Hi, we need a hollow-shaft direct-drive servo motor for the catalogue, one that labs and small automation shops can bolt under an index table or a pick-and-place axis. They run air lines and wires up the middle, so leave at least 16 mm clear. It should give 4 N m at 300 rpm (about 130 W), 12 N m for short peaks, and turn endlessly. It has to know its angle at switch-on without moving the load, to at least a million steps per turn. Our 200 V class drive stays in its cabinet. It supplies 5 V, reads BiSS-C plus A, B and Z, and takes 4-way power and 15-way signal plugs at 4.14 mm pitch.

It goes on our 110 mm square flange pattern: four M6 on a 124 mm circle at the corners, a 4 mm hole on that circle 10° from one bolt, and a fixed 4 mm pin opposite the hole. Customers' fixtures use six M4 and a 4 mm dowel on a 50 mm circle, with a 42 mm spigot. Keep it under 75 mm from plate to load, 160 mm across the corners and 3 kg. Cables leave on one side, where there's 120 mm from the axis. With the axis upright it carries 78 kg, centred, and it must survive a 350 N sideways knock at the output face. The plates are aluminium, 400 x 400 x 20 mm, in dry rooms up to 40 °C. IP40 is enough.

We'd sell 1,500 a year and want to build it for 450 euros. We're a small motor winder with a machine shop. Tooling has to stay under 120,000 euros in all, and two people do the assembly, so reckon on about two hours' hand work per motor.

**Design reasoning**

**What the loads come to**

Heights (z) run from the output face at 0 to the mounting face at 64 mm.

- 4 N m at 300 rpm is 4 x 31.4 = 126 W.
- 78 kg is about 770 N of thrust.
- The 350 N knock acts 46 mm from the bearing's middle, so it tilts the bearing with 350 x 0.046 = 16 N m.

**Getting 4 N m out of a 110 mm flange**

1. **The rotor runs inside the stator.** An outer rotor could put the air gap at about 46 mm radius instead of 34, worth (46/34)² = 1.8 times the torque. But the winding's heat would then have to leave through a hollow post round the bore. With the stator outside, heat goes straight into the housing and the machine's plate.

2. **24 slots and 20 poles.** The stack is 100 mm outside, 68 inside and 23.8 long (68 sheets of 0.35). At 4 N m the gap carries 4 / (2π x 0.034² x 0.0238) = 23 kPa of shear, which is high for a motor without a fan. Ten poles would double the flux per pole. The 2.8 mm yoke would grow to 5.6 and take 2.8 of the slots' 12.1 mm depth.

3. **Winding.** Each tooth has 90 turns of 0.425 mm wire. One wire winds two neighbouring teeth, which halves the joints to solder. A 1.2 mm lane stays free between coils for the winding needle, so no coil is put in by hand. I estimate 2.35 N m per ampere and 6.0 ohm per phase cold: 1.7 A for 4 N m, and 3 x 1.7² x 6.0 x 1.3 = 68 W hot. Filled epoxy carries that heat to the stack and shuts the slots.

4. **The running gap is 0.35 mm.** The magnets turn at 67 mm diameter and their glass wrap adds 0.15 a side, inside a 68 mm bore. The stator and bearing seats therefore have to sit true in one housing.

**One bearing, behind the motor**

5. **A crossed-roller ring, 40 x 65 x 10, in a bulkhead.** Two ball bearings would need a second seat at the output end, where the stator goes in. That means a separate end plate, lined up within the running gap, and preload set by hand on every motor. One preloaded ring avoids both. The price is the 46 mm lever, but 16 N m is small beside the ring's static moment rating of about 270 N m.

6. **Clamping.** Eight M3 screws at 1 kN each hold the outer ring. Thrust and tilt together ask for 770 + 4 x 16 / 0.061 = 1.8 kN. The bearing's shoulder joins the bulkhead through a neck about 2.8 mm thick. At 8 kN, or 38 N per mm of circumference on a 2.7 mm lever, it bends at about 80 MPa, which A356 in the T6 state bears, as it yields at about 185.

7. **The hub is one piece of C45.** It holds the output face, magnet yoke, bearing seat and central tube, so no joint adds run-out. The bore is 18 mm. The 42 mm pilot is bored 28 deep instead of the 5 or so a spigot needs, which saves about 0.2 kg.

**Holding the stator while hot**

8. **A shrink fit.** The stack is 100 +0.08/-0.02 and the seat 99.9 0/-0.035, so the interference is 0.08 to 0.215 mm. Glue would need clearance, and that would eat into the running gap. At 84 °C the aluminium outgrows the steel by about 0.06 mm. The loosest fit then still holds an estimated 30 N m against the 12 N m peak. Warmed to 180 °C, the seat opens 0.34 mm and the tightest stack drops in with 0.13 to spare.

**Knowing the angle at switch-on**

9. **A glass disc and a reflective read head on our own board.** A ready-made hollow-shaft encoder saves work, but it is a dear bought part and the cost aim rules it out. The disc, 56 mm across, carries an absolute track, and the head reads 22 bits from 0.7 mm above it. Everything is reached from the mounting side.

10. **The disc sits on stainless 430**, which grows with heat nearly as glass does. It turns inside the bearing's clamp ring, which keeps grease off the tracks.

**Cables and openings**

11. **A bulge on one side.** The round wall is only about 5 mm thick at the motor, too thin for an M12 gland's 6 mm thread with a wiring channel behind it. The bulge, 61.5 mm from the axis, makes room for both. The power gland sits at z 12 beside the winding and the signal gland at z 50 beside the encoder, so only the thermistor's two leads run from one end to the other.

12. **Thin covers with small gaps.** The gap is 0.3 mm round the output and 0.75 round the tube. Rotating seals would add drag, and IP40 doesn't need them.

**How each piece is made at 1,500 a year**

- Housing: A356, gravity die cast, then turned and milled. A solid block would weigh about 2.2 kg, most of it chips. A pressure die costs more, and its castings blister in heat treatment. The die asks for 1° of draft, parted under the lugs.
- Laminations, 102,000 a year: stamped in a progressive die, varnished and bonded.
- End insulators and magnet cage: injection moulded in glass-filled PBT. One insulator serves both ends, which saves a mould.
- Slot liners: polyester film, die cut and folded hot.
- Hub, clamp ring, bearing nut, disc ring, encoder carrier: turned, then drilled or milled. No tooling.
- Covers: laser-cut 1.2 mm stainless 304, as thick as the M2 screws' countersunk heads.
- Connection and encoder boards: etched FR4.
- Bought: bearing, magnets, wire, resin, glass disc, read head, thermistor, glands, plugs, hot-surface signs and screws.

**Order of assembly**

1. Bond the stack, fit liners, insulators and terminal pins, wind, lay in the thermistor, solder on the connection board, and pot.
2. Warm the housing and drop the stator in from the output side. A round key on the stack brings the thermistor's leads to their hole.
3. Fit the bearing and its clamp ring from the other side.
4. Glue the cage and magnets to the hub, and wrap them. Guide the rotor in on a screw against the magnets' pull, and tighten the nut.
5. Screw on the disc ring and true the disc to 0.003 mm while the rotor turns in its own bearing. Cure the glue.
6. Fit carrier, encoder board, glands, leads, earth lug and covers, press in the locating pin, and stick the hot-surface signs on the flange. Crimp the outer plugs last, since they don't pass the glands.
7. Write the poles' angle, the zero and the remaining run-out into the encoder.

For service, the rear cover opens the encoder and the front cover the phase plug. The potted stator is not repairable.

**Check against the brief**

- 4 N m at 300 rpm on the given plate at 40 °C: to be tested. I estimate 100 °C in the winding and 72 °C at the bearing. The bare housing is then about as hot and can burn a hand, so it carries a hot-surface sign on each of the flange's three sides away from the cables, and the manual calls for a guard that lets air through wherever hands can reach it.
- 12 N m peak: to be tested. The phase plug carries 6.5 A against an estimated 5.9.
- Endless turning: met; no cable crosses the joint.
- Angle at switch-on: met, with 4.2 million steps.
- Drive's supplies, signals and plugs: met, with 5 V, BiSS-C, A, B and Z, and plugs of 4 and 15 ways at 4.14 mm. Still open: the brief names no drive input for the thermistor, on which the winding's overheating trip depends. The buyer must confirm one.
- Clear bore: met, 18 mm for the 16 asked.
- Flange and fixture patterns: met in size. Four 7 mm holes for M6 bolts, a 4 mm pin and, opposite it, a 4 x 5 mm slot lie on 124 mm; six M4 and a 4 mm dowel hole lie on 50 mm, round a 42 mm bore. Pin and slot are drawn 10° clockwise of a bolt, seen on the mounting face. The brief doesn't give the side, so I need the plate's drawing before release. The mounting face is 110 mm square, with the bulge reaching 61 mm from the axis on the cable side.
- Plate to load: met, 64 mm of 75. Across corners: met, 143 mm of 160.
- Cable side: met. The glands end at 81 mm, and a cable bent to three diameters' radius stays within about 100 of the 120.
- Mass: met by estimate, about 2.5 kg of 3; to be weighed.
- 78 kg, centred and upright: met, 770 N against 8 kN of clamping force on the bearing and its static rating of about 10.5 kN.
- 350 N knock: met, 16 N m against the bearing's 270, and 1.8 kN against the clamp's 8. I rate steady tilting at 15 N m, so this stays a knock and not a working load.
- IP40: to be tested. Both running gaps are under the 1 mm probe.
- 450 euros: not costed. The single bearing, cast housing and own encoder serve it, but parts and labour must be priced before release.
- Tooling: not costed. The gravity die and the shared insulator mould serve it. Both need quotes before release, as do the stamping die, the slot liners' tools and the cage and potting moulds.
- Two hours' hand work: to be timed. Truing the disc may prove the slowest step.

Weak spots: without a heat sink the motor gives only about 2 N m. There is no brake, so when power fails a turning table runs on, and on a tilted axis an off-centre load swings down; either can hurt someone. The drive must therefore short the three phases whenever torque goes, through contacts that close without power, with the stopping time of a 78 kg table to be tested. The catalogue calls for a holding brake on the machine wherever a tilted axis carries an off-centre load. With no gearing the rotor feels the load's full inertia, so large tables must be ramped gently.

The brief doesn't say whether the drive can short the phases when its own supply fails. If it can't, a relay in the cabinet must. I won't release the motor until that is settled.

design.py (build123d, millimetres) builds the pieces and their assembly, and ends with product, the parts list, where each made piece names the folder of its shop programs. Its other words: bodies: what moves as one, the first standing still; joins: how the copies of a body hold; joints: a tree, each at 0 in the pose drawn; cables: drawn only; order: each copy with the way it comes from, and how far; show: about six seconds of the product at work; stands: false if it is held, hung or bolted down; mounted: what a wall, door or bench holds; in_place: wound, tied or threaded where it sits; carries: the load of its use; yearly: how many are made in a year; spec: the ratings, loads, sizes and flows of such a product; drives: what moves each axis; tools: tool points with their payload; tolerances: datums, sizes and fits that matter, by piece. Part 1 of 2:

FILE: design.py
"""Hollow-shaft direct-drive servo motor: 110 mm flange, 4 N m at 300 rpm, 24 slots, 20 poles, absolute optical encoder."""

from math import cos, hypot, radians, sin, sqrt, tan

from build123d import *


# The axis is z. The output face lies at z = 0, the mounting face looks up, and the cables leave toward -y.

# Housing, outside
HEIGHT = 64
HOUSING_Z = 2  # the housing's end lies this far behind the output face
FLANGE, FLANGE_CORNERS, LUG_T = 110, 142, 19.5
PARTING_Z = HEIGHT - LUG_T
DRAFT = 1
BODY_D = 110.5  # at the parting
BULGE_R, BULGE_W = 61.5, 55.6  # at the parting
LUG_FILLET, CORNER_R = 2, 1
MOUNT_PCD, MOUNT_HOLE_D = 124, 7  # four M6 bolts
BOLT_SEAT_D, BOLT_SEAT_Z = 13, PARTING_Z + 1  # spot faces under the lugs, for ISO 7089 washers
PIN_D, PIN_L, PIN_PROUD, PIN_ANGLE = 4, 10, 4, 215  # ISO 2338 pin; its slot lies opposite
PIN_HOLE_D, PIN_HOLE_DEPTH = PIN_D - 0.02, PIN_L - PIN_PROUD  # reamed undersize for the press fit
PIN_SLOT_L = 5
RECESS_D, RECESS_DEPTH = 106, 2
RECESS_Z = HEIGHT - RECESS_DEPTH
RELIEF_W, RELIEF_R, RELIEF_ANGLES = 32, 1, (0, 90, 180)
LEAD_IN = 0.5
EDGE = 0.3
SIGN_SIDE, SIGN_T, SIGN_ANGLES = 17, 0.15, (0, 90, 180)  # hot-surface signs on the flange's sides, away from the cables
SIGN_Z = (PARTING_Z + RECESS_Z) / 2  # between the lugs' underside and the reliefs

# Covers
SHEET_T = 1.2  # as thick as the screws' heads
COVER_D, COVER_HOLE_D, COVER_PCD = 105, 22.5, 100
COVER_ANGLES = (45, 135, 225, 315)
CSK_HEAD_D, CSK_HEAD_H, CSK_L = 3.8, 1.2, 5  # ISO 7046 M2
CSK_D, CSK_HOLE_D = 4.4, 2.4
FRONT_D, FRONT_HOLE_D, FRONT_PCD = 109, 60.6, 104
FRONT_BULGE_R, FRONT_BULGE_W = 60, 52
FRONT_ANGLES = (15, 65, 115, 165, 225, 315)

# Stator
SLOTS, STATOR_D, STATOR_BORE = 24, 100, 68
SHEETS, LAMINATION_T = 68, 0.35
STACK = SHEETS * LAMINATION_T
STACK_Z = 10.5
STACK_TOP = STACK_Z + STACK
SLOT_PITCH = 360 / SLOTS
STATOR_TURN = SLOT_PITCH / 2  # brings the gap between two coils' terminals in line with the power gland
TOOTH_W, SLOT_MOUTH = 4.4, 2
SLOT_INNER, SLOT_OUTER, SLOT_R = 35.1, 47.2, 0.5
KEY_D, KEY_R, KEY_ANGLE, KEY_FILLET = 7.8, 48.5, 16 * SLOT_PITCH, 0.3  # a round lug on each sheet's rim, whose roots clear the keyway's edges
PEG_PCD, PEG_D, PEG_L, PEGS = 95.6, 1.5, 2, 4
PEG_SLOT_W, PEG_SLOT_L = 1.6, 2  # radial: their flanks centre and clock the insulators, and their length takes up the moulding's shrinkage
INSULATOR_T, INSULATOR_ID, INSULATOR_OD = 1, 68.4, 98.2
LINER_T, LINER_TIP, LINER_L = 0.2, 1.1, STACK + 2 * INSULATOR_T  # the liners run on through both insulators
RIM_INNER, RIM_OUTER, RIM_FILLET = 35.3, 47.45, 0.2  # the faces between which the coils lie
INNER_RIM_H, OUTER_RIM_H = 3, 3.4
STANDOFF_D, STANDOFF_TOP, STANDOFFS = 1.2, 4.7, 6  # they carry the connection board
GATE_FLAT, GATE_ANGLE = 0.5, 2.5 * SLOT_PITCH  # a flat between two coils' terminals sinks the gate's stub within the rim, clear of the stator's shoulder

# Winding: each coil is one length of wire on two neighbouring teeth, tied off on two terminal pins
COIL_COUNT, TURNS, WIRE_D, ENAMEL_D = SLOTS // 2, 90, 0.425, 0.49  # IEC 60317 grade 2; the turns take 64% of a coil's section
COIL_INNER, COIL_OUTER = 35.6, 46.6
NEEDLE_LANE = 1.2  # left free between two coils for the winding needle
TERMINAL_W, TERMINAL_L, TERMINAL_DEPTH, TERMINAL_HOLE_D = 0.5, 5, 2, 0.62  # square pins, whose corners cut into round holes
TERMINAL_PCD, TERMINAL_SPREAD = 96.4, 3.5  # the pins stand so many degrees to each side of the coil's middle slot
TIE_D, TIE_H, TIE_TOP = 1.6, 1, OUTER_RIM_H + 1.1  # two turns round the pin
LINK_T, LINK_OD, LINK_ID, LINK_HOLE_D = 1, 98.8, 69.4, 0.9  # connection board
LINK_Z = STACK_Z - STANDOFF_TOP - LINK_T
LINK_NOTCH_W, LINK_NOTCH_Y, LINK_NOTCH_R = 15, -46, 1  # lets the phase cores down to their plug
THERMISTOR_D, THERMISTOR_L, THERMISTOR_R, THERMISTOR_SLOT = 2, 5, 44, 19
THERMISTOR_ANGLE = THERMISTOR_SLOT * SLOT_PITCH
THERMISTOR_Z = STACK_TOP + INSULATOR_T + 1.75  # in the valley between two end turns

# Potting: it fills the slots to the bore, and lies 0.8 or more over every wire, pin and pad
RESIN_Z, RESIN_D, RESIN_TOP_D = LINK_Z - 2, 99.6, 98
RESIN_TOP, RESIN_STEP_D, RESIN_STEP_Z = STACK_TOP + 5, 77.4, STACK_TOP + 3.9
RESIN_RAMP = 1.8  # the floor of the plug's pocket rises so far toward the gland
RESIN_GAP = 0.3  # to the housing

# Bearing: crossed-roller ring 40 x 65 x 10, with its maker's shoulder sizes
BEARING_ID, BEARING_OD, BEARING_W, BEARING_PITCH_D = 40, 65, 10, 51.5  # seats h5 and H7
INNER_SHOULDER_D, OUTER_SHOULDER_D = 47.5, 57.5
BEARING_Z = 41
BEARING_TOP = BEARING_Z + BEARING_W

# Housing, inside
SHRINK_FIT = 0.1  # 0.08 to 0.215 within the limits; the loosest stack stays tight up to 100 C
SEAT_BAND, STACK_BAND = (-0.035, 0), (-0.02, 0.08)  # limits on the two diameters
SEAT_D, ENTRY_D = STATOR_D - SHRINK_FIT, STATOR_D + 0.2
ENTRY_Z = STACK_Z - 1
SEAT_RELIEF_D, SEAT_RELIEF_W = 100.6, 1
KEYWAY_D, KEYWAY_TOP = KEY_D + 0.2, STACK_TOP + 0.5
END_ROOM_D, BULKHEAD_Z = RESIN_TOP_D + 2 * RESIN_GAP, RESIN_TOP + RESIN_GAP
STEP_D, STEP_Z = RESIN_STEP_D - 2 * RESIN_GAP, RESIN_STEP_Z + RESIN_GAP
FLOOR_Z = BEARING_TOP + 1  # the whole bearing lies in the solid bulkhead
BOSS_D, BOSS_Z, BOSS_FILLET = 67, 35.5, 0.5  # the bearing's shoulder
BEARING_RELIEF_D, BEARING_RELIEF_W, BEARING_RELIEF_ANGLE = BEARING_OD + 0.3, 0.5, 15  # sinks the seat's R0.4 corner clear of the bearing's R0.3
CHAMBER_D = 95
CHANNEL_W, CHANNEL_Y, CHANNEL_Z, CHANNEL_R = 19, -54.2, 18.5, 3.2
BAY_Z, EARTH_AT = 10, (20, CHANNEL_Y + CHANNEL_R)
SENSOR_HOLE_D = 6  # passes the thermistor's plug
WELL_L, WELL_W, WELL_Y, WELL_Z = 14, 6, -44.2, 47  # opens the floor to the encoder gland

# Clamp ring and nut
CLAMP_D, CLAMP_T, CLAMP_GAP = 81, 5, 0.5  # the gap lets the ring bear on the bearing alone
CLAMP_SPIGOT = FLOOR_Z + CLAMP_GAP - BEARING_TOP
CLAMP_PCD, CLAMP_ANGLES = 73, [22.5 + 45 * k for k in range(8)]
CLAMP_TOP = BEARING_TOP + CLAMP_SPIGOT + CLAMP_T
CLAMP_BORE_D, CLAMP_BORE_DEPTH = 6, 1.5  # counterbores
NUT_THREAD, NUT_PITCH, NUT_T = 38, 1, 4
SPANNER_PCD, SPANNER_HOLE_D, SPANNER_DEPTH, SPANNER_HOLES = 43, 2.5, 2.5, 4
PILOT_PLAY = 0.04

# Hub and magnets
TUBE_OD, BORE_D, TUBE_ROUND = 21, 18, 0.6
TUBE_TOP = RECESS_Z + SHEET_T
OUTPUT_D, OUTPUT_PCD, OUTPUT_HOLES, OUTPUT_THREAD_DEPTH = 60, 50, 6, 8
PILOT_D, PILOT_DEPTH = 42, 28
DOWEL_ANGLE, DOWEL_DEPTH = 30, 6
POLES, AIR_GAP, MAGNET_T, MAGNET_EDGE_T, MAGNET_W, MAGNET_L = 20, 0.5, 3, 2.5, 8.5, 24
ROTOR_D = STATOR_BORE - 2 * AIR_GAP
YOKE_D = ROTOR_D - 2 * MAGNET_T
MAGNET_Z = STACK_Z + (STACK - MAGNET_L) / 2
CAGE_ID, CAGE_OD, CAGE_T, FINGER_L, WINDOW_W = YOKE_D + 0.1, 66, 2, 10, MAGNET_W + 0.1
LABYRINTH_GAP = 0.5  # between each cover and the collar that runs behind it
COLLAR_D, COLLAR_Z, COLLAR_TOP = ROTOR_D, HOUSING_Z + LABYRINTH_GAP, MAGNET_Z - CAGE_T
WRAP_T = 0.15
UNDERCUT_D, UNDERCUT_Z, UNDERCUT_W = 36.6, BEARING_TOP - 1.5, 2
HUB_SHOULDER_Z = BEARING_TOP + NUT_T + 0.3

# Encoder
DISC_OD, DISC_ID, DISC_T, TRACK_R = 56, 35, 0.7, 25  # it turns inside the clamp ring, and so shuts the bearing off from its tracks
RING_FLANGE_D, RING_FLANGE_T, RING_T = 46, 1, RECESS_Z - LABYRINTH_GAP - HUB_SHOULDER_Z
RING_LAND_D, BOND_T = 39, 0.1  # the disc rests on a dry land, round which lies the elastic bond
RING_PILOT_D = DISC_ID - 0.3  # room to centre the disc on its track before the glue sets
RING_PCD, RING_ANGLES = 28.5, (90, 200, 340)  # uneven, so that the ring fits one way only
RING_BORE_D, RING_GRIP = 4.2, 3.2  # counterbores
DISC_Z = HUB_SHOULDER_Z + RING_FLANGE_T
HEAD_SIZE, HEAD_GAP, HEAD_ANGLE = (4, 4, 0.8), 0.7, 90
BOARD_Z = DISC_Z + DISC_T + HEAD_GAP + HEAD_SIZE[2]
BOARD_T, BOARD_OD, BOARD_ID, BOARD_HOLE_D = 1.2, 94, 37, 2.2
BOARD_TOP = BOARD_Z + BOARD_T
NOTCH_W, NOTCH_Y, NOTCH_R = 37, -33, 2
CARRIER_OD, CARRIER_ID, CARRIER_BASE_T, CARRIER_GAP = CHAMBER_D - 0.2, 82, 3, 36
CARRIER_PCD, CARRIER_ANGLES = 88, (90, 200, 340)
POST_ANGLES, POST_W = (45, 135, 225, 315), 12

# Side-entry sockets on the two boards: ways, pitch, width, depth, height
SIGNAL_SOCKET, SENSOR_SOCKET = (16, 1, 18.8, 4.3, 1.7), (2, 1, 4.8, 4.3, 1.7)  # JST SHL
PHASE_SOCKET, PHASE_WAYS = (6, 2, 16, 7.6, 2), (5, 3, 1)  # Molex Pico-Lock 2.0, with U, V and W in every second way
LEAD_PLUG_L, PLUG_GRIP = 2, 0.04
SIGNAL_SOCKET_X, SENSOR_SOCKET_X = 0, 14
SOCKET_Y, PHASE_SOCKET_Y = NOTCH_Y + 1, -43.7  # the sockets' mouths

# Glands, cables and plugs
GLAND_THREAD, GLAND_PITCH, GLAND_THREAD_L = 12, 1.5, 6  # M12 x 1.5, EN 62444
GLAND_AF, GLAND_HEX_L, GLAND_NOSE_D, GLAND_NOSE_L, GLAND_BORE = 15, 16, 12, 4.5, 8.5
GLAND_Y, SPOT_D = -60.2, 17.6
SIGNAL_Z, POWER_Z = 50, 12
SIGNAL_HOLE_DEPTH = 14
GLAND_PANEL, GLAND_MARK_D, GLAND_FINGERS = (6, 10.5), 3, 12
CABLE_D, CORE_D, SIGNAL_CORE_D, SENSOR_LEAD_D = 5.5, 1.5, 0.8, 0.5
SLEEVE_D, CRIMP_SLEEVE_D = 6.2, 1.8
JACKET_Y = -66  # where the jackets end inside the glands
PLUG_PITCH, PLUG_BODY_L, PLUG_L, SILO, CAVITY, CAVITY_DEPTH = 4.14, 15, 24.5, 3.6, 3, 8  # 4.14 mm wire-to-wire series
SIGNAL_PLUG, POWER_PLUG = (5, 3, 24.4, 13), (2, 2, 9.8, 9.8)  # columns, rows, length, width
LATCH_W, LATCH = 8, [(0, 10), (1.6, 10), (1.6, 5), (3, 5), (3, 18), (1.6, 21), (0.6, 21), (0.6, 19), (1.6, 19), (1.6, 13), (0, 13)]  # (out, along)
LUG_D, LUG_SHEET, LUG_REACH, LUG_BARREL_D = 5.5, 0.8, 8, 3
WASHER_OD, WASHER_ID, WASHER_T = 6, 3.2, 0.4  # DIN 6798 A

# Screws: thread -> (pitch, tap drill, clearance hole)
METRIC = {2: (0.4, 1.6, 2.4), 3: (0.5, 2.5, 3.4), 4: (0.7, 3.3, 4.5)}
TAP_DEPTH = {"cover": 5, "earth": 6, "ring": 4, "clamp": 9, "carrier": 6.5}
CAP_HEADS = {2: (3.8, 1.5), 3: (5.5, 2.5)}  # ISO 4762: head and key
BUTTON_D, BUTTON_H, BUTTON_KEY = 5.7, 1.65, 2  # ISO 7380 M3
REAM_STOCK, REAM_RUN_OUT = 0.2, 1.5
RUN_OUT = 3  # pitches of drilled hole under a thread

BASE = (Align.CENTER, Align.CENTER, Align.MIN)
TOP = (Align.CENTER, Align.CENTER, Align.MAX)


def polar(r, angle):
    return r * cos(radians(angle)), r * sin(radians(angle))


def on_circle(d, angles):
    return [polar(d / 2, a) for a in angles]


def evenly(count, start=0):
    return [start + 360 * k / count for k in range(count)]


def level(z, down=False):
    """The face at height z that looks up, or down."""
    return Plane((0, 0, z), x_dir=(1, 0, 0), z_dir=(0, 0, -1 if down else 1))


def section(points):
    """A half section (r, z) to revolve about z."""
    with BuildSketch(Plane.XZ) as sketch:
        Polygon(*points, align=None)
    return sketch.sketch


def drilled(d, depth, thread=None, thread_depth=0):
    """A blind hole from z = 0 downward with its drill point; a thread is plain, at its major diameter."""
    mouth = [(thread / 2, 0), (thread / 2, -thread_depth), (d / 2, -thread_depth)] if thread else [(d / 2, 0)]
    with BuildPart() as hole:
        revolve(section([(0, 0), *mouth, (d / 2, -depth), (0, -depth - d / 2 / tan(radians(70)))]), Axis.Z)
    return hole.part


def tapped(thread, depth):
    pitch, drill, _ = METRIC[thread]
    return drilled(drill, depth + RUN_OUT * pitch, thread, depth)


def dowel_seat(d, depth):
    return drilled(PIN_D - REAM_STOCK, depth + REAM_RUN_OUT, d, depth)


def places(points, z, down=False):
    return [Location((x, y, z), (180 * down, 0, 0)) for x, y in points]


def gland_plane(z):
    return Plane((0, GLAND_Y, z), x_dir=(0, 0, 1), z_dir=(0, -1, 0))


def sign_plane(angle):
    """Lies on one of the flange's drafted sides."""
    draft = radians(DRAFT)
    r = FLANGE / 2 + (HEIGHT - SIGN_Z) * tan(draft)
    return Plane((*polar(r, angle), SIGN_Z), x_dir=(*polar(1, angle + 90), 0), z_dir=(*polar(cos(draft), angle), sin(draft)))


MOUNT_HOLES = on_circle(MOUNT_PCD, COVER_ANGLES)
PIN_AT, PIN_SLOT_AT = polar(MOUNT_PCD / 2, PIN_ANGLE), polar(MOUNT_PCD / 2, PIN_ANGLE - 180)
COVER_SCREWS = on_circle(COVER_PCD, COVER_ANGLES)
FRONT_SCREWS = on_circle(FRONT_PCD, FRONT_ANGLES)
CLAMP_SCREWS = on_circle(CLAMP_PCD, CLAMP_ANGLES)
CARRIER_SCREWS = on_circle(CARRIER_PCD, CARRIER_ANGLES)
BOARD_SCREWS = on_circle(CARRIER_PCD, POST_ANGLES)
RING_SCREWS = on_circle(RING_PCD, RING_ANGLES)
OUTPUT_THREADS = on_circle(OUTPUT_PCD, evenly(OUTPUT_HOLES))
SPANNER_PINS = on_circle(SPANNER_PCD, evenly(SPANNER_HOLES))
DOWEL_AT = polar(OUTPUT_PCD / 2, DOWEL_ANGLE)
SENSOR_HOLE_AT = polar(THERMISTOR_R, THERMISTOR_ANGLE)
KEYWAY_AT = polar(KEY_R, STATOR_TURN + KEY_ANGLE)
TIE_ANGLES = [SLOT_PITCH / 2 + side * TERMINAL_SPREAD for side in (-1, 1)]
TERMINAL_ANGLES = [start + angle for start in evenly(COIL_COUNT) for angle in TIE_ANGLES]
TERMINALS = on_circle(TERMINAL_PCD, [STATOR_TURN + angle for angle in TERMINAL_ANGLES])
STANDOFF_SPOTS = on_circle(TERMINAL_PCD, evenly(STANDOFFS, SLOT_PITCH / 2))

STATOR = Location((0, 0, STACK_Z), (0, 0, STATOR_TURN))
LINER_PLACES = [STATOR * Location((0, 0, -INSULATOR_T), (0, 0, angle)) for angle in evenly(SLOTS, SLOT_PITCH / 2)]
INSULATOR_PLACES = [STATOR * Rotation(180, 0, 0), STATOR * Location((0, 0, STACK))]
COIL_PLACES = [STATOR * Rotation(0, 0, angle) for angle in evenly(COIL_COUNT)]
TERMINAL_PLACES = [STATOR * Location((*polar(TERMINAL_PCD / 2, angle), TERMINAL_DEPTH - OUTER_RIM_H), (0, 0, angle)) for angle in TERMINAL_ANGLES]
LINK_PLACE = Location((0, 0, LINK_Z))
THERMISTOR_PLACE = Location((*SENSOR_HOLE_AT, THERMISTOR_Z), (0, 0, THERMISTOR_ANGLE))
PHASE_PLACE = Location((0, PHASE_SOCKET_Y, LINK_Z), (0, 180, 0))
SIGNAL_PLACE, SENSOR_PLACE = [Location((x, SOCKET_Y, BOARD_TOP)) for x in (SIGNAL_SOCKET_X, SENSOR_SOCKET_X)]


def housing_skin(stock=0):
    """The housing's outside as cast, drafted both ways from the lugs' underside, with stock on its two ends."""
    slope = tan(radians(DRAFT))
    up, down = LUG_T + stock, PARTING_Z - HOUSING_Z + stock
    side, r, top = FLANGE + 2 * LUG_T * slope, BODY_D / 2, PARTING_Z + up
    with BuildPart() as bulge:
        revolve(section([(0, PARTING_Z - down), (BULGE_R - down * slope, PARTING_Z - down), (BULGE_R, PARTING_Z), (BULGE_R - up * slope, top), (0, top)]), Axis.Z)
        with BuildSketch(Plane.XZ):
            half = [(BULGE_W / 2 - down * slope, PARTING_Z - down), (BULGE_W / 2, PARTING_Z), (BULGE_W / 2 - up * slope, top)]
            Polygon(*half, *[(-x, z) for x, z in reversed(half)], align=None)
        extrude(amount=FLANGE, mode=Mode.INTERSECT)
    with BuildPart() as skin:
        revolve(section([(0, PARTING_Z - down), (r - down * slope, PARTING_Z - down), (r, PARTING_Z), (0, PARTING_Z)]), Axis.Z)
        with BuildSketch(level(PARTING_Z)):
            Rectangle(2 * side, 2 * side)
        extrude(amount=1)
        add(bulge.part)
        corners = skin.edges().filter_by(lambda e: PARTING_Z - down + 1 < e.center().Z < PARTING_Z - 1 and hypot(e.center().X, e.center().Y) < r + 1 and e.center().Y < -r / 2)
        fillet(corners, LUG_FILLET)
        with BuildSketch(Plane.XZ) as cove:
            Polygon((r - 2 * LUG_FILLET, PARTING_Z - 2 * LUG_FILLET), (r - 2 * LUG_FILLET * slope, PARTING_Z - 2 * LUG_FILLET), (r, PARTING_Z),
                    (r + 2 * LUG_FILLET, PARTING_Z), (r - 2 * LUG_FILLET, PARTING_Z + 1), align=None)
            fillet(cove.vertices().sort_by_distance((r, PARTING_Z))[0], LUG_FILLET)
        revolve(axis=Axis.Z)
        with BuildSketch(level(PARTING_Z)):
            Rectangle(side, side)
        extrude(amount=-down, taper=DRAFT / 2, mode=Mode.INTERSECT)
        with BuildSketch(level(PARTING_Z)) as outline:
            Rectangle(side, side)
            Rectangle(FLANGE_CORNERS + side - FLANGE, FLANGE_CORNERS + side - FLANGE, rotation=45, mode=Mode.INTERSECT)
            fillet(outline.vertices(), CORNER_R + up * slope)
        extrude(amount=up, taper=DRAFT)
        add(bulge.part)
    return skin.part


# Turned inside, from the output side up to the bearing's shoulder, and from there up to the mounting face
MOTOR_ROOM = [
    (ENTRY_D / 2 + EDGE, HOUSING_Z), (ENTRY_D / 2, HOUSING_Z + EDGE), (ENTRY_D / 2, ENTRY_Z - LEAD_IN), (SEAT_D / 2, ENTRY_Z),
    (SEAT_D / 2, STACK_TOP - SEAT_RELIEF_W), (SEAT_RELIEF_D / 2, STACK_TOP - SEAT_RELIEF_W), (SEAT_RELIEF_D / 2, STACK_TOP),
    (END_ROOM_D / 2, STACK_TOP), (END_ROOM_D / 2, BULKHEAD_Z),
    (STEP_D / 2, BULKHEAD_Z), (STEP_D / 2, STEP_Z), (BOSS_D / 2, STEP_Z), (BOSS_D / 2, BOSS_Z), (OUTER_SHOULDER_D / 2, BOSS_Z),
]
ENCODER_ROOM = [
    (OUTER_SHOULDER_D / 2, BEARING_Z), (BEARING_OD / 2, BEARING_Z), (BEARING_OD / 2, FLOOR_Z - EDGE), (BEARING_OD / 2 + EDGE, FLOOR_Z),
    (CHAMBER_D / 2, FLOOR_Z), (CHAMBER_D / 2, RECESS_Z - EDGE), (CHAMBER_D / 2 + EDGE, RECESS_Z), (RECESS_D / 2, RECESS_Z),
    (RECESS_D / 2, HEIGHT - EDGE), (RECESS_D / 2 + EDGE, HEIGHT),
]
BEARING_RELIEF = [
    (BEARING_OD / 2, BEARING_Z + BEARING_RELIEF_W + (BEARING_RELIEF_D - BEARING_OD) / 2 / tan(radians(BEARING_RELIEF_ANGLE))),
    (BEARING_RELIEF_D / 2, BEARING_Z + BEARING_RELIEF_W), (BEARING_RELIEF_D / 2, BEARING_Z), (BEARING_OD / 2 - LEAD_IN, BEARING_Z),
]


def make_housing():
    cover_thread, earth_thread = tapped(2, TAP_DEPTH["cover"]), tapped(3, TAP_DEPTH["earth"])
    clamp_thread, carrier_thread = tapped(3, TAP_DEPTH["clamp"]), tapped(3, TAP_DEPTH["carrier"])
    pin_hole = dowel_seat(PIN_HOLE_D, PIN_HOLE_DEPTH)
    signal_hole = drilled(GLAND_THREAD - GLAND_PITCH, SIGNAL_HOLE_DEPTH, GLAND_THREAD, GLAND_THREAD_L + GLAND_PITCH)
    with BuildPart() as housing:
        add(housing_skin())
        revolve(section([(0, HOUSING_Z), *MOTOR_ROOM, *ENCODER_ROOM, (0, HEIGHT)]), Axis.Z, mode=Mode.SUBTRACT)
        fillet(housing.edges().filter_by(GeomType.CIRCLE).filter_by_position(Axis.Z, STEP_Z, BULKHEAD_Z).filter_by(
            lambda e: e.radius > STEP_D / 2 - 1 if e.center().Z > STEP_Z + EDGE else e.radius < BOSS_D / 2 + 1), BOSS_FILLET)
        revolve(section(BEARING_RELIEF), Axis.Z, mode=Mode.SUBTRACT)
        # Reliefs where the rim round the cover would be thin
        for angle in RELIEF_ANGLES:
            with BuildSketch(Plane.YZ.rotated((0, 0, angle)).offset(CHAMBER_D / 2 - 1)):
                with Locations((0, HEIGHT)):
                    RectangleRounded(RELIEF_W, 2 * RECESS_DEPTH, RELIEF_R)
            extrude(amount=BULGE_R - CHAMBER_D / 2, mode=Mode.SUBTRACT)
        # Mounting face: bolt holes, pin hole and locating slot
        with Locations(*places(MOUNT_HOLES, HEIGHT)):
            CounterSinkHole(MOUNT_HOLE_D / 2, MOUNT_HOLE_D / 2 + EDGE, LUG_T + 1, 90)
        with Locations(*places(MOUNT_HOLES, BOLT_SEAT_Z)):
            Cylinder(BOLT_SEAT_D / 2, 2 * LUG_FILLET, align=TOP, mode=Mode.SUBTRACT)
        with Locations((*PIN_AT, HEIGHT)):
            add(pin_hole, mode=Mode.SUBTRACT)
            CounterSinkHole(PIN_HOLE_D / 2, PIN_D / 2 + LEAD_IN, 1, 90)
        with BuildSketch(level(HEIGHT)):
            with Locations(PIN_SLOT_AT):
                SlotOverall(PIN_SLOT_L, PIN_D, rotation=PIN_ANGLE)
        extrude(amount=-PIN_HOLE_DEPTH, mode=Mode.SUBTRACT)
        chamfer(housing.edges(Select.LAST).group_by(Axis.Z)[-1], LEAD_IN)
        # Wiring channel and earth bay in the bulge, open to the output side
        with BuildSketch(level(HOUSING_Z)):
            with Locations((0, CHANNEL_Y)):
                RectangleRounded(CHANNEL_W, 4 * CHANNEL_R, CHANNEL_R, align=(Align.CENTER, Align.MIN))
        extrude(amount=CHANNEL_Z - HOUSING_Z, mode=Mode.SUBTRACT)
        with BuildSketch(level(HOUSING_Z)):
            with Locations((EARTH_AT[0] + CHANNEL_R, CHANNEL_Y)):
                RectangleRounded(EARTH_AT[0] + CHANNEL_R, 5 * CHANNEL_R, CHANNEL_R, align=(Align.MAX, Align.MIN))
        extrude(amount=BAY_Z - HOUSING_Z, mode=Mode.SUBTRACT)
        # Keyway for the stator
        with Locations((*KEYWAY_AT, HOUSING_Z)):
            Cylinder(KEYWAY_D / 2, KEYWAY_TOP - HOUSING_Z, align=BASE, mode=Mode.SUBTRACT)
        # Gland threads, each with a spot face
        with Locations(gland_plane(SIGNAL_Z), gland_plane(POWER_Z)):
            Cylinder(SPOT_D / 2, BULGE_R + GLAND_Y + 1, align=BASE, mode=Mode.SUBTRACT)
        with Locations(gland_plane(SIGNAL_Z)):
            add(signal_hole, mode=Mode.SUBTRACT)
        with Locations(gland_plane(POWER_Z)):
            Cylinder(GLAND_THREAD / 2, GLAND_THREAD_L + 1, align=TOP, mode=Mode.SUBTRACT)
        # In the bulkhead: ways for the thermistor and the signal cores, and threads for clamp ring and carrier
        with Locations((*SENSOR_HOLE_AT, FLOOR_Z)):
            Cylinder(SENSOR_HOLE_D / 2, FLOOR_Z - STEP_Z, align=TOP, mode=Mode.SUBTRACT)
        with BuildSketch(level(FLOOR_Z)):
            with Locations((0, WELL_Y)):
                SlotOverall(WELL_L, WELL_W)
        extrude(amount=WELL_Z - FLOOR_Z, mode=Mode.SUBTRACT)
        with Locations(*places(CLAMP_SCREWS, FLOOR_Z)):
            add(clamp_thread, mode=Mode.SUBTRACT)
        with Locations(*places(CARRIER_SCREWS, FLOOR_Z)):
            add(carrier_thread, mode=Mode.SUBTRACT)
        with Locations(*places(COVER_SCREWS, RECESS_Z), *places(FRONT_SCREWS, HOUSING_Z, True)):
            add(cover_thread, mode=Mode.SUBTRACT)
        with Locations(*places([EARTH_AT], BAY_Z, True)):
            add(earth_thread, mode=Mode.SUBTRACT)
    return housing.part


def make_cover():
    with BuildPart() as cover:
        with BuildSketch():
            Circle(COVER_D / 2)
            Circle(COVER_HOLE_D / 2, mode=Mode.SUBTRACT)
        extrude(amount=SHEET_T)
        with Locations(*places(COVER_SCREWS, SHEET_T)):
            CounterSinkHole(CSK_HOLE_D / 2, CSK_D / 2, SHEET_T, 90)
    return cover.part


def make_front_cover():
    """Closes the winding and the wiring channel round the output face"""
    with BuildPart() as cover:
        with BuildSketch():
            Circle(FRONT_BULGE_R)
            Rectangle(FRONT_BULGE_W, FRONT_BULGE_R + 1, align=(Align.CENTER, Align.MAX), mode=Mode.INTERSECT)
            Circle(FRONT_D / 2)
            Circle(FRONT_HOLE_D / 2, mode=Mode.SUBTRACT)
        extrude(amount=SHEET_T)
        with Locations(*places(FRONT_SCREWS, 0, True)):
            CounterSinkHole(CSK_HOLE_D / 2, CSK_D / 2, SHEET_T, 90)
    return cover.part


def slot_half_width(x, inset=0):
    """Half a slot's width at x along its middle line, between parallel-sided teeth."""
    half = radians(SLOT_PITCH / 2)
    return x * tan(half) - (TOOTH_W / 2 + inset) / cos(half)


def slot_room(inset=0):
    """One slot along +x without its mouth, smaller all round by inset."""
    ends = [(x, slot_half_width(x, inset)) for x in (SLOT_INNER + inset, SLOT_OUTER - inset)]
    with BuildSketch() as slot:
        Polygon(*[(x, -y) for x, y in ends], *reversed(ends), align=None)
        fillet(slot.vertices(), SLOT_R - inset)
    return slot.sketch


def make_lamination(thickness=LAMINATION_T):
    slot, key = slot_room(), polar(KEY_R, KEY_ANGLE)
    with BuildPart() as lamination:
        Cylinder(STATOR_D / 2, thickness, align=BASE)
        with Locations(key):
            Cylinder(KEY_D / 2, thickness, align=BASE)
        fillet(lamination.edges().filter_by(Axis.Z).sort_by_distance(key)[:2], KEY_FILLET)
        with BuildSketch():
            Circle(STATOR_BORE / 2)
            with PolarLocations(0, SLOTS, SLOT_PITCH / 2):
                add(slot)
            with PolarLocations(SLOT_INNER, SLOTS, SLOT_PITCH / 2):
                Rectangle(TOOTH_W, SLOT_MOUTH)
            with PolarLocations(PEG_PCD / 2, PEGS):
                SlotOverall(PEG_SLOT_L, PEG_SLOT_W)
        extrude(amount=thickness, mode=Mode.SUBTRACT)
    return lamination.part


def make_slot_liner():
    outside, inside = slot_room(), slot_room(LINER_T)
    with BuildPart() as liner:
        with BuildSketch():
            add(outside)
            add(inside, mode=Mode.SUBTRACT)
            with Locations((SLOT_INNER, 0)):
                Rectangle(TOOTH_W, 2 * LINER_TIP, mode=Mode.SUBTRACT)
        extrude(amount=LINER_L)
    return liner.part


def make_end_insulator():
    """Lies on the stack at z = 0. Its plate covers the teeth, the liners end in its slots, and its two rims hold the end turns."""
    slot = slot_room()
    lean = OUTER_RIM_H * tan(radians(DRAFT / 2))
    inner, outer = INSULATOR_ID / 2, INSULATOR_OD / 2
    with BuildPart() as insulator:
        revolve(section([
            (inner, 0), (outer, 0), (outer - 2 * lean, OUTER_RIM_H), (RIM_OUTER + lean, OUTER_RIM_H), (RIM_OUTER, INSULATOR_T),
            (RIM_INNER, INSULATOR_T), (RIM_INNER - lean, INNER_RIM_H), (inner + lean, INNER_RIM_H)]), Axis.Z)
        fillet(insulator.edges().filter_by(GeomType.CIRCLE).group_by(Axis.Z)[1], RIM_FILLET)
        with BuildSketch():
            with PolarLocations(0, SLOTS, SLOT_PITCH / 2):
                add(slot)
        extrude(amount=OUTER_RIM_H, mode=Mode.SUBTRACT)
        with BuildSketch():
            with PolarLocations(SLOT_INNER, SLOTS, SLOT_PITCH / 2):
                Rectangle(TOOTH_W, SLOT_MOUTH)
        extrude(amount=OUTER_RIM_H, taper=-DRAFT, mode=Mode.SUBTRACT)
        # Flat for the gate
        with BuildSketch(Plane.XY.rotated((0, 0, GATE_ANGLE))):
            with Locations((outer, 0)):
                Rectangle(2 * GATE_FLAT, outer)
        extrude(amount=OUTER_RIM_H, taper=-DRAFT, mode=Mode.SUBTRACT)
        # Pegs into the stack, standoffs for the connection board, and holes for the terminal pins
        with PolarLocations(PEG_PCD / 2, PEGS):
            Cone(PEG_D / 2 - 0.05, PEG_D / 2, PEG_L, align=TOP)
        with Locations(*places(STANDOFF_SPOTS, OUTER_RIM_H)):
            Cone(STANDOFF_D / 2, STANDOFF_D / 2 - 0.05, STANDOFF_TOP - OUTER_RIM_H, align=BASE)
        with Locations(*places(on_circle(TERMINAL_PCD, [-angle for angle in TERMINAL_ANGLES]), OUTER_RIM_H)):
            Hole(TERMINAL_HOLE_D / 2, TERMINAL_DEPTH)
    return insulator.part


def make_terminal_pin():
    with BuildPart() as pin:
        Box(TERMINAL_W, TERMINAL_W, TERMINAL_L, align=TOP)
        chamfer(pin.edges().filter_by(Axis.Z, reverse=True), TERMINAL_W / 4)
    return pin.part


def tooth_winding():
    """The turns round the tooth on +x; they build up as far over its ends as beside it."""
    eye_w = TOOTH_W + 2 * LINER_T
    with BuildPart() as turns:
        for x in (COIL_INNER, COIL_OUTER):
            build = x * tan(radians(SLOT_PITCH / 2)) - (NEEDLE_LANE + eye_w) / 2
            with BuildSketch(Plane.YZ.offset(x)):
                with Locations((0, STACK / 2)):
                    RectangleRounded(eye_w + 2 * build, LINER_L + 2 * build, build)
        loft(ruled=True)
        with Locations((COIL_INNER, 0, STACK / 2)):
            Box(2 * COIL_OUTER, eye_w, LINER_L, mode=Mode.SUBTRACT)
    return turns.part


def make_coil():
    """Two teeth wound in opposite senses, with the crossover and both ends tied round their pins; each tooth's turns are one body"""
    turns = tooth_winding()
    with BuildPart() as coil:
        with PolarLocations(0, 2, 0, 2 * SLOT_PITCH):
            add(turns)
        with Locations(Location((*polar(COIL_OUTER - 1, SLOT_PITCH / 2), -INSULATOR_T - ENAMEL_D), (0, 0, SLOT_PITCH / 2))):
            Box(ENAMEL_D, 2 * NEEDLE_LANE, ENAMEL_D)
        for angle in TIE_ANGLES:
            with Locations(Location((*polar(TERMINAL_PCD / 2, angle), -TIE_TOP), (0, 0, angle))):
                Cylinder(TIE_D / 2, TIE_H, align=BASE)
                with Locations((0, 0, TIE_H)):
                    Box(TERMINAL_PCD / 2 - COIL_OUTER, WIRE_D, WIRE_D, align=(Align.MAX, Align.CENTER, Align.MAX))
                Box(TERMINAL_W, TERMINAL_W, TIE_H, align=BASE, mode=Mode.SUBTRACT)
    return coil.part


def make_connection_board():
    with BuildPart() as board:
        with BuildSketch():
            Circle(LINK_OD / 2)
            Circle(LINK_ID / 2, mode=Mode.SUBTRACT)
            with Locations((0, LINK_NOTCH_Y)):
                RectangleRounded(LINK_NOTCH_W, LINK_NOTCH_W / 2, LINK_NOTCH_R, align=(Align.CENTER, Align.MAX), mode=Mode.SUBTRACT)
            with Locations(*TERMINALS):
                Circle(LINK_HOLE_D / 2, mode=Mode.SUBTRACT)
        extrude(amount=LINK_T)
    return board.part


def make_thermistor():
    """The bead lies toward -x; a stiff sleeve holds its leads upright, in line with the hole in the bulkhead."""
    with BuildPart() as probe:
        with BuildLine(Plane.XZ):
            FilletPolyline((-THERMISTOR_L, 0), (0, 0), (0, FLOOR_Z - THERMISTOR_Z), radius=THERMISTOR_D)
        with BuildSketch(Plane.YZ.offset(-THERMISTOR_L)):
            Circle(THERMISTOR_D / 2)
        sweep()
    return probe.part


def make_potting():
    """Cast under vacuum round a plug in the bore; the mould shuts on the stack and on the phase socket's mouth. It is drawn clear of the rims' draft and gate flats"""
    bore, rim, back = STATOR_BORE / 2, INSULATOR_OD / 2, -RESIN_D / 2
    inner, outer, slot = RIM_INNER + RIM_FILLET, RIM_OUTER - RIM_FILLET, slot_room(LINER_T)
    trough = [(outer, OUTER_RIM_H), (outer, INSULATOR_T), (inner, INSULATOR_T), (inner, INNER_RIM_H), (bore, INNER_RIM_H)]
    embedded = [(make_coil(), COIL_PLACES), (make_connection_board(), [LINK_PLACE]), (make_terminal_pin(), TERMINAL_PLACES), (make_thermistor(), [THERMISTOR_PLACE])]
    with BuildPart() as resin:
        # A cap on each end, and a bar that shuts each slot
        revolve(section([(bore, RESIN_Z), (RESIN_D / 2, RESIN_Z), (RESIN_D / 2, STACK_Z), (rim, STACK_Z), (rim, STACK_Z - OUTER_RIM_H),
                         *[(r, STACK_Z - h) for r, h in trough]]), Axis.Z)
        revolve(section([(bore, RESIN_STEP_Z), (RESIN_STEP_D / 2, RESIN_STEP_Z), (RESIN_STEP_D / 2, RESIN_TOP), (RESIN_TOP_D / 2, RESIN_TOP),
                         (RESIN_TOP_D / 2, STACK_TOP + OUTER_RIM_H), *[(r, STACK_TOP + h) for r, h in trough]]), Axis.Z)
        with BuildSketch(level(STACK_Z - INNER_RIM_H)):
            with PolarLocations(0, SLOTS):
                add(slot)
            with PolarLocations(SLOT_INNER, SLOTS):
                Rectangle(TOOTH_W, SLOT_MOUTH)
            Circle(bore, mode=Mode.SUBTRACT)
        extrude(amount=STACK + 2 * INNER_RIM_H)
        # The socket's room, and the pocket in front of it
        with Locations(PHASE_PLACE):
            Box(*PHASE_SOCKET[2:], align=(Align.CENTER, Align.MIN, Align.MIN), mode=Mode.SUBTRACT)
        with BuildSketch(Plane.YZ):
            Polygon((PHASE_SOCKET_Y, RESIN_Z), (PHASE_SOCKET_Y, LINK_Z), (LINK_NOTCH_Y, LINK_Z), (back, LINK_Z + RESIN_RAMP), (back, RESIN_Z), align=None)
        extrude(amount=LINK_NOTCH_W / 2, both=True, mode=Mode.SUBTRACT)
        # What it is cast round
        with Locations(*INSULATOR_PLACES):
            with Locations(*STANDOFF_SPOTS):
                Cylinder(STANDOFF_D / 2, STANDOFF_TOP, align=BASE, mode=Mode.SUBTRACT)
        add([spot * piece for piece, spots in embedded for spot in spots], mode=Mode.SUBTRACT)
    return resin.part


HUB_FRONT = [(OUTPUT_D / 2 - LEAD_IN, 0), (OUTPUT_D / 2, LEAD_IN), (OUTPUT_D / 2, COLLAR_Z), (COLLAR_D / 2, COLLAR_Z)]
HUB_REAR = [
    (COLLAR_D / 2, COLLAR_TOP), (YOKE_D / 2, COLLAR_TOP), (YOKE_D / 2, MAGNET_Z + MAGNET_L - EDGE), (YOKE_D / 2 - EDGE, MAGNET_Z + MAGNET_L),
    (INNER_SHOULDER_D / 2, MAGNET_Z + MAGNET_L),
    (INNER_SHOULDER_D / 2, BEARING_Z), (BEARING_ID / 2, BEARING_Z), (BEARING_ID / 2, UNDERCUT_Z - LEAD_IN), (BEARING_ID / 2 - LEAD_IN, UNDERCUT_Z),
    (UNDERCUT_D / 2, UNDERCUT_Z), (UNDERCUT_D / 2, UNDERCUT_Z + UNDERCUT_W), (NUT_THREAD / 2, UNDERCUT_Z + UNDERCUT_W),
    (NUT_THREAD / 2, HUB_SHOULDER_Z - 0.7), (NUT_THREAD / 2 - 0.7, HUB_SHOULDER_Z),
    (TUBE_OD / 2, HUB_SHOULDER_Z), (TUBE_OD / 2, TUBE_TOP),
]
HUB_BORE = [
    (BORE_D / 2, TUBE_TOP), (BORE_D / 2, PILOT_DEPTH + LEAD_IN), (BORE_D / 2 + LEAD_IN, PILOT_DEPTH),
    (PILOT_D / 2, PILOT_DEPTH), (PILOT_D / 2, LEAD_IN), (PILOT_D / 2 + LEAD_IN, 0),
]


def make_hub():
    """Output face, labyrinth collar, magnet yoke, bearing seat, nut thread and tube in one piece."""
    output_thread, ring_thread, dowel_hole = tapped(4, OUTPUT_THREAD_DEPTH), tapped(2, TAP_DEPTH["ring"]), dowel_seat(PIN_D, DOWEL_DEPTH)
    with BuildPart() as hub:
        revolve(section(HUB_FRONT + HUB_REAR + HUB_BORE), Axis.Z)
        fillet(hub.edges().group_by(Axis.Z)[-1], TUBE_ROUND)
        with Locations(*places(OUTPUT_THREADS, 0, True)):
            add(output_thread, mode=Mode.SUBTRACT)
        with Locations(*places([DOWEL_AT], 0, True)):
            add(dowel_hole, mode=Mode.SUBTRACT)
        with Locations(*places(RING_SCREWS, HUB_SHOULDER_Z)):
            add(ring_thread, mode=Mode.SUBTRACT)
    return hub.part


def make_magnet_cage():
    """Sits on the hub's collar. The magnets stand on its ring, and its fingers keep them evenly spaced."""
    height = CAGE_T + FINGER_L
    lean = height * tan(radians(DRAFT))
    with BuildPart() as cage:
        revolve(section([(CAGE_ID / 2, 0), (CAGE_OD / 2, 0), (CAGE_OD / 2 - lean, height), (CAGE_ID / 2 + lean, height)]), Axis.Z)
        with BuildSketch(level(CAGE_T)):
            with PolarLocations((CAGE_ID + CAGE_OD) / 4, POLES):
                Rectangle(MAGNET_T + 1, WINDOW_W)
        extrude(amount=FINGER_L, taper=-DRAFT * 0.6, mode=Mode.SUBTRACT)
    return cage.part


def make_magnet():
    """An arc that thins toward its edges, against cogging; north and south face outward in turn."""
    seat, y = YOKE_D / 2 + 0.02, MAGNET_W / 2
    x = sqrt(seat**2 - y**2)
    with BuildPart() as magnet:
        with BuildSketch():
            with BuildLine():
                ThreePointArc((x, -y), (seat, 0), (x, y))
                Line((x, y), (x + MAGNET_EDGE_T, y))
                ThreePointArc((x + MAGNET_EDGE_T, y), (ROTOR_D / 2, 0), (x + MAGNET_EDGE_T, -y))
                Line((x + MAGNET_EDGE_T, -y), (x, -y))
            make_face()
        extrude(amount=MAGNET_L)
        chamfer(magnet.edges().filter_by(GeomType.CIRCLE).group_by(SortBy.RADIUS)[-1], EDGE)
    return magnet.part


def ring(outer_d, inner_d, height):
    with BuildPart() as part:
        Cylinder(outer_d / 2, height, align=BASE)
        Cylinder(inner_d / 2, height, align=BASE, mode=Mode.SUBTRACT)
    return part.part


def make_magnet_wrap():
    return ring(ROTOR_D + 2 * WRAP_T, ROTOR_D, MAGNET_L)


def bearing_ring(seat_d, side):
    """One ring of the crossed-roller bearing; side is 1 if its raceway lies outside its seat."""
    seat, race = seat_d / 2, BEARING_PITCH_D / 2 - side * 0.02
    lower = [(seat, EDGE), (seat + side * EDGE, 0), (race - side, 0), (race - side, LEAD_IN), (race, LEAD_IN)]
    with BuildPart() as part:
        revolve(section(lower + [(r, BEARING_W - z) for r, z in reversed(lower)]), Axis.Z)
    return part.part


def make_bearing_inner():
    return bearing_ring(BEARING_ID, 1)


def make_bearing_outer():
    return bearing_ring(BEARING_OD, -1)


def make_clamp_ring():
    """Its spigot enters the bearing's seat and bears on the outer ring."""
    bore, spigot, top = OUTER_SHOULDER_D / 2, (BEARING_OD - PILOT_PLAY) / 2, CLAMP_SPIGOT + CLAMP_T
    with BuildPart() as clamp:
        revolve(section([
            (bore + EDGE, 0), (spigot - EDGE, 0), (spigot, EDGE), (spigot, CLAMP_SPIGOT), (CLAMP_D / 2, CLAMP_SPIGOT),
            (CLAMP_D / 2, top), (bore, top), (bore, EDGE)]), Axis.Z)
        with Locations(*places(CLAMP_SCREWS, top)):
            CounterBoreHole(METRIC[3][2] / 2, CLAMP_BORE_D / 2, CLAMP_BORE_DEPTH)
    return clamp.part


def make_bearing_nut():
    pin_hole = drilled(SPANNER_HOLE_D, SPANNER_DEPTH)
    with BuildPart() as nut:
        add(ring(INNER_SHOULDER_D, NUT_THREAD, NUT_T))
        chamfer(nut.edges().filter_by(GeomType.CIRCLE).group_by(SortBy.RADIUS)[-1].sort_by(Axis.Z)[0], EDGE)
        with Locations(*places(SPANNER_PINS, NUT_T)):
            add(pin_hole, mode=Mode.SUBTRACT)
    return nut.part


RING_OUTSIDE = [
    (RING_FLANGE_D / 2, RING_FLANGE_T - BOND_T), (RING_LAND_D / 2, RING_FLANGE_T - BOND_T), (RING_LAND_D / 2, RING_FLANGE_T),
    (RING_PILOT_D / 2, RING_FLANGE_T), (RING_PILOT_D / 2, RING_T - EDGE), (RING_PILOT_D / 2 - EDGE, RING_T),
]


def make_disc_ring():
    """Carries the disc on its flange, and runs close under the cover behind the gap round the tube."""
    bore = (TUBE_OD + PILOT_PLAY) / 2
    with BuildPart() as holder:
        revolve(section([(bore + LEAD_IN, 0), (RING_FLANGE_D / 2, 0), *RING_OUTSIDE, (bore, RING_T), (bore, LEAD_IN)]), Axis.Z)
        with Locations(*places(RING_SCREWS, RING_T)):
            CounterBoreHole(METRIC[2][2] / 2, RING_BORE_D / 2, RING_T - RING_GRIP)
    return holder.part


def make_encoder_disc():
    with BuildPart() as disc:
        add(ring(DISC_OD, DISC_ID, DISC_T))
        chamfer(disc.edges().filter_by(GeomType.CIRCLE), EDGE / 2)
    return disc.part


def make_encoder_carrier():
    """An open ring, piloted in the chamber, whose four posts set the reading gap."""
    height = BOARD_Z - FLOOR_Z
    with BuildPart() as carrier:
        add(ring(CARRIER_OD, CARRIER_ID, height))
        chamfer(carrier.edges().filter_by(GeomType.CIRCLE).group_by(SortBy.RADIUS)[-1].sort_by(Axis.Z)[0], LEAD_IN)
        with BuildSketch(level(CARRIER_BASE_T)):
            Circle(CHAMBER_D)
            with PolarLocations(CARRIER_PCD / 2, len(POST_ANGLES), POST_ANGLES[0]):
                Rectangle(POST_W, POST_W, mode=Mode.SUBTRACT)
        extrude(amount=height, mode=Mode.SUBTRACT)
        with Locations((0, -CHAMBER_D / 2)):
            Box(CARRIER_GAP, CHAMBER_D / 2, height, align=BASE, mode=Mode.SUBTRACT)
        with Locations(*places(CARRIER_SCREWS, height)):
            Hole(METRIC[3][2] / 2)
        with Locations(*places(BOARD_SCREWS, height)):
            Hole(2 / 2)
    return carrier.part


def make_encoder_board():
    with BuildPart() as board:
        with BuildSketch():
            Circle(BOARD_OD / 2)
            Circle(BOARD_ID / 2, mode=Mode.SUBTRACT)
            with Locations((0, NOTCH_Y)):
                RectangleRounded(NOTCH_W, BOARD_OD / 2, NOTCH_R, align=(Align.CENTER, Align.MAX), mode=Mode.SUBTRACT)
            with Locations(*BOARD_SCREWS):
                Circle(BOARD_HOLE_D / 2, mode=Mode.SUBTRACT)
        extrude(amount=BOARD_T)
    return board.part


def make_read_head():
    with BuildPart() as head:
        Box(*HEAD_SIZE, align=TOP)
    return head.part


def plug_nose(ways, pitch, width, depth, height, grip=0):
    """What a lead plug pushes into its socket: a tongue, keyed by two ribs below its middle."""
    with BuildPart() as nose:
        with Locations((0, 0, height / 2)):
            Box(ways * pitch + 0.4, 0.6 * depth, height - 0.6 + grip, align=(Align.CENTER, Align.MIN, Align.CENTER))
            Box(ways * pitch + 1, 0.6 * depth, 0.4, align=(Align.CENTER, Align.MIN, Align.MAX))
    return nose.part


def make_socket(ways, pitch, width, depth, height):
    nose = plug_nose(ways, pitch, width, depth, height)
    with BuildPart() as socket:
        Box(width, depth, height, align=(Align.CENTER, Align.MIN, Align.MIN))
        add(nose, mode=Mode.SUBTRACT)
    return socket.part


def make_lead_plug(ways, pitch, width, depth, height):
    nose = plug_nose(ways, pitch, width, depth, height, PLUG_GRIP)
    with BuildPart() as plug:
        with Locations((0, 0, height / 2)):
            Box((ways + 1) * pitch, LEAD_PLUG_L, height - 0.1, align=(Align.CENTER, Align.MAX, Align.CENTER))
        add(nose)
    return plug.part

def make_earth_lug():
    with BuildPart() as lug:
        with BuildSketch():
            Circle(LUG_D / 2)
            Rectangle(LUG_REACH / 2 + 1, LUG_BARREL_D - 1, align=(Align.MAX, Align.CENTER))
            Circle(WASHER_ID / 2, mode=Mode.SUBTRACT)
        extrude(amount=LUG_SHEET)
        with BuildSketch(Plane.YZ.offset(-LUG_REACH)):
            with Locations((0, LUG_BARREL_D / 2)):
                Circle(LUG_BARREL_D / 2)
                Circle(CORE_D / 2 + 0.1, mode=Mode.SUBTRACT)
        extrude(amount=LUG_REACH / 2)
    return lug.part


def make_lock_washer():
    """Drawn pressed flat, without its teeth"""
    return ring(WASHER_OD, WASHER_ID, WASHER_T)


def make_gland():
    """Body, cap nut and clamping fingers drawn as one, closed on the cable"""
    nose_top = GLAND_HEX_L + GLAND_NOSE_L
    with BuildPart() as gland:
        Cylinder(GLAND_THREAD / 2, GLAND_THREAD_L, align=TOP)
        with BuildSketch():
            RegularPolygon(GLAND_AF / 2, 6, major_radius=False)
        extrude(amount=GLAND_HEX_L)
        # Sunk panels and moulding marks on every other flat
        for angle in evenly(3, -30):
            with BuildSketch(Plane.YZ.rotated((0, 0, angle)).offset(GLAND_AF / 2)):
                with Locations((0, GLAND_HEX_L)):
                    Rectangle(GLAND_PANEL[0], GLAND_PANEL[1], align=(Align.CENTER, Align.MAX))
                with Locations((0, (GLAND_HEX_L - GLAND_PANEL[1]) / 2)):
                    Circle(GLAND_MARK_D / 2)
            extrude(amount=-LEAD_IN, mode=Mode.SUBTRACT)
        # Ribbed nose, whose fingers grip the cable
        with Locations((0, 0, GLAND_HEX_L)):
            Cone(GLAND_NOSE_D / 2, GLAND_NOSE_D / 2 - 1.5, GLAND_NOSE_L, align=BASE)
            with PolarLocations(GLAND_NOSE_D / 2, GLAND_FINGERS):
                Box(3, 0.8, GLAND_NOSE_L, align=BASE, mode=Mode.SUBTRACT)
        revolve(section([(0, -GLAND_THREAD_L), (GLAND_BORE / 2, -GLAND_THREAD_L), (GLAND_BORE / 2, GLAND_HEX_L - 4),
                         (CABLE_D / 2, GLAND_HEX_L - 2), (CABLE_D / 2, nose_top), (0, nose_top)]), Axis.Z, mode=Mode.SUBTRACT)
    return gland.part


def make_plug(columns, rows, length, width):
    """Wires enter at z = 0, the contacts' silos point to -z, and the latch lies on +y."""
    with BuildPart() as plug:
        Box(length, width, PLUG_BODY_L, align=TOP)
        with Locations((0, 0, -PLUG_BODY_L)):
            with GridLocations(PLUG_PITCH, PLUG_PITCH, columns, rows):
                Box(SILO, SILO, PLUG_L - PLUG_BODY_L, align=TOP)
        with GridLocations(PLUG_PITCH, PLUG_PITCH, columns, rows):
            Box(CAVITY, CAVITY, CAVITY_DEPTH, align=TOP, mode=Mode.SUBTRACT)
            with Locations((0, 0, -PLUG_L)):
                Cylinder(CAVITY / 2 - LEAD_IN, CAVITY_DEPTH, align=BASE, mode=Mode.SUBTRACT)
        with BuildSketch(Plane.YZ):
            Polygon(*[(width / 2 + y, -z) for y, z in LATCH], align=None)
        extrude(amount=min(LATCH_W, length / 2) / 2, both=True)
    return plug.part


def make_pin():
    with BuildPart() as pin:
        Cylinder(PIN_D / 2, PIN_L, align=BASE)
        chamfer(pin.edges().filter_by(GeomType.CIRCLE), PIN_D / 10)
    return pin.part


def make_warning_sign():
    """Drawn without its print"""
    half_w, half_h = SIGN_SIDE / 2, SIGN_SIDE * sqrt(3) / 4
    with BuildPart() as sign:
        with BuildSketch() as outline:
            Polygon((-half_w, -half_h), (half_w, -half_h), (0, half_h), align=None)
            fillet(outline.vertices(), CORNER_R)
        extrude(amount=SIGN_T)
    return sign.part


def make_cap_screw(d, length):
    head_d, key = CAP_HEADS[d]
    with BuildPart() as screw:
        Cylinder(d / 2, length, align=TOP)
        Cylinder(head_d / 2, d, align=BASE)
        chamfer(screw.edges().filter_by(GeomType.CIRCLE).group_by(Axis.Z)[-1], d / 12)
        with BuildSketch(level(d)):
            RegularPolygon(key / 2, 6, major_radius=False)
        extrude(amount=-0.55 * d, mode=Mode.SUBTRACT)
    return screw.part


def make_button_screw(length):
    with BuildPart() as screw:
        with BuildSketch(Plane.XZ):
            with BuildLine():
                rim, crown = (BUTTON_D / 2, 0.25), (0.2 * BUTTON_D, BUTTON_H)
                Polyline(crown, (0, BUTTON_H), (0, -length), (3 / 2, -length), (3 / 2, 0), (BUTTON_D / 2, 0), rim)
                RadiusArc(crown, rim, BUTTON_D / 2)
            make_face()
        revolve(axis=Axis.Z)
        with BuildSketch(level(BUTTON_H)):
            RegularPolygon(BUTTON_KEY / 2, 6, major_radius=False)
        extrude(amount=-BUTTON_KEY / 2, mode=Mode.SUBTRACT)
    return screw.part


def make_cover_screw():
    with BuildPart() as screw:
        revolve(section([(0, 0), (CSK_HEAD_D / 2, 0), (CSK_HEAD_D / 2, (CSK_HEAD_D - CSK_D) / 2), (2 / 2, -CSK_HEAD_H), (2 / 2, -CSK_L), (0, -CSK_L)]), Axis.Z)
        # Cross recess
        for plane in (Plane.XZ, Plane.YZ):
            with BuildSketch(plane):
                Polygon((-1.1, 0), (-0.3, -1), (0.3, -1), (1.1, 0), align=None)
            extrude(amount=0.25, both=True, mode=Mode.SUBTRACT)
    return screw.part


SIGNAL_PLUG_PLACE = Location((-63, -81, 24.5), (-36, 23, 133))
POWER_PLUG_PLACE = Location((-47, -69, 24), (-8, 27, 30))
HEAD_AT = polar(TRACK_R, HEAD_ANGLE)

if __name__ == "__main__":
    lamination, liner, insulator, coil, magnet, gland = make_lamination(), make_slot_liner(), make_end_insulator(), make_coil(), make_magnet(), make_gland()
    terminal, cover_screw, clamp_screw, m3_screw, m2_screw = make_terminal_pin(), make_cover_screw(), make_button_screw(12), make_cap_screw(3, 8), make_cap_screw(2, 6)
    warning_sign = make_warning_sign()
    assembly = Compound(children=[
        Location() * make_housing(),  # Housing-1
        Location((0, 0, RECESS_Z)) * make_cover(),  # Cover-1
        Location((0, 0, HOUSING_Z - SHEET_T)) * make_front_cover(),  # Front cover-1
        *[place * cover_screw for place in places(COVER_SCREWS, RECESS_Z + SHEET_T) + places(FRONT_SCREWS, HOUSING_Z - SHEET_T, True)],  # Cover screw
        Location((*PIN_AT, HEIGHT - PIN_HOLE_DEPTH)) * make_pin(),  # Locating pin-1
        *[sign_plane(angle).location * warning_sign for angle in SIGN_ANGLES],  # Warning sign
        *[STATOR * Location((0, 0, k * LAMINATION_T)) * lamination for k in range(SHEETS)],  # Lamination
        *[place * liner for place in LINER_PLACES],  # Slot liner
        *[place * insulator for place in INSULATOR_PLACES],  # End insulator
        *[place * terminal for place in TERMINAL_PLACES],  # Terminal pin
        *[place * coil for place in COIL_PLACES],  # Coil
        LINK_PLACE * make_connection_board(),  # Connection board-1
        PHASE_PLACE * make_socket(*PHASE_SOCKET),  # Phase socket-1
        PHASE_PLACE * make_lead_plug(*PHASE_SOCKET),  # Phase plug-1
        THERMISTOR_PLACE * make_thermistor(),  # Thermistor-1
        Location() * make_potting(),  # Potting-1
        Location((0, 0, BEARING_Z)) * make_bearing_outer(),  # Bearing outer ring-1
        Location((0, 0, BEARING_Z)) * make_bearing_inner(),  # Bearing inner ring-1
        Location((0, 0, BEARING_TOP)) * make_clamp_ring(),  # Clamp ring-1
        *[place * clamp_screw for place in places(CLAMP_SCREWS, CLAMP_TOP - CLAMP_BORE_DEPTH)],  # Clamp screw
        Location() * make_hub(),  # Rotor hub-1
        Location((0, 0, COLLAR_TOP)) * make_magnet_cage(),  # Magnet cage-1
        *[Location((0, 0, MAGNET_Z), (0, 0, angle)) * magnet for angle in evenly(POLES)],  # Magnet
        Location((0, 0, MAGNET_Z)) * make_magnet_wrap(),  # Magnet wrap-1
        Location((0, 0, BEARING_TOP)) * make_bearing_nut(),  # Bearing nut-1
        Location((0, 0, HUB_SHOULDER_Z)) * make_disc_ring(),  # Disc ring-1
        Location((0, 0, DISC_Z)) * make_encoder_disc(),  # Encoder disc-1
        *[place * m2_screw for place in places(RING_SCREWS, HUB_SHOULDER_Z + RING_GRIP)],  # Ring screw
        Location((0, 0, FLOOR_Z)) * make_encoder_carrier(),  # Encoder carrier-1
        *[place * m3_screw for place in places(CARRIER_SCREWS, FLOOR_Z + CARRIER_BASE_T)],  # Carrier screw
        Location((0, 0, BOARD_Z)) * make_encoder_board(),  # Encoder board-1
        *[place * m2_screw for place in places(BOARD_SCREWS, BOARD_TOP)],  # Board screw
        Location((*HEAD_AT, BOARD_Z)) * make_read_head(),  # Read head-1
        SIGNAL_PLACE * make_socket(*SIGNAL_SOCKET),  # Signal socket-1
        SIGNAL_PLACE * make_lead_plug(*SIGNAL_SOCKET),  # Signal lead plug-1
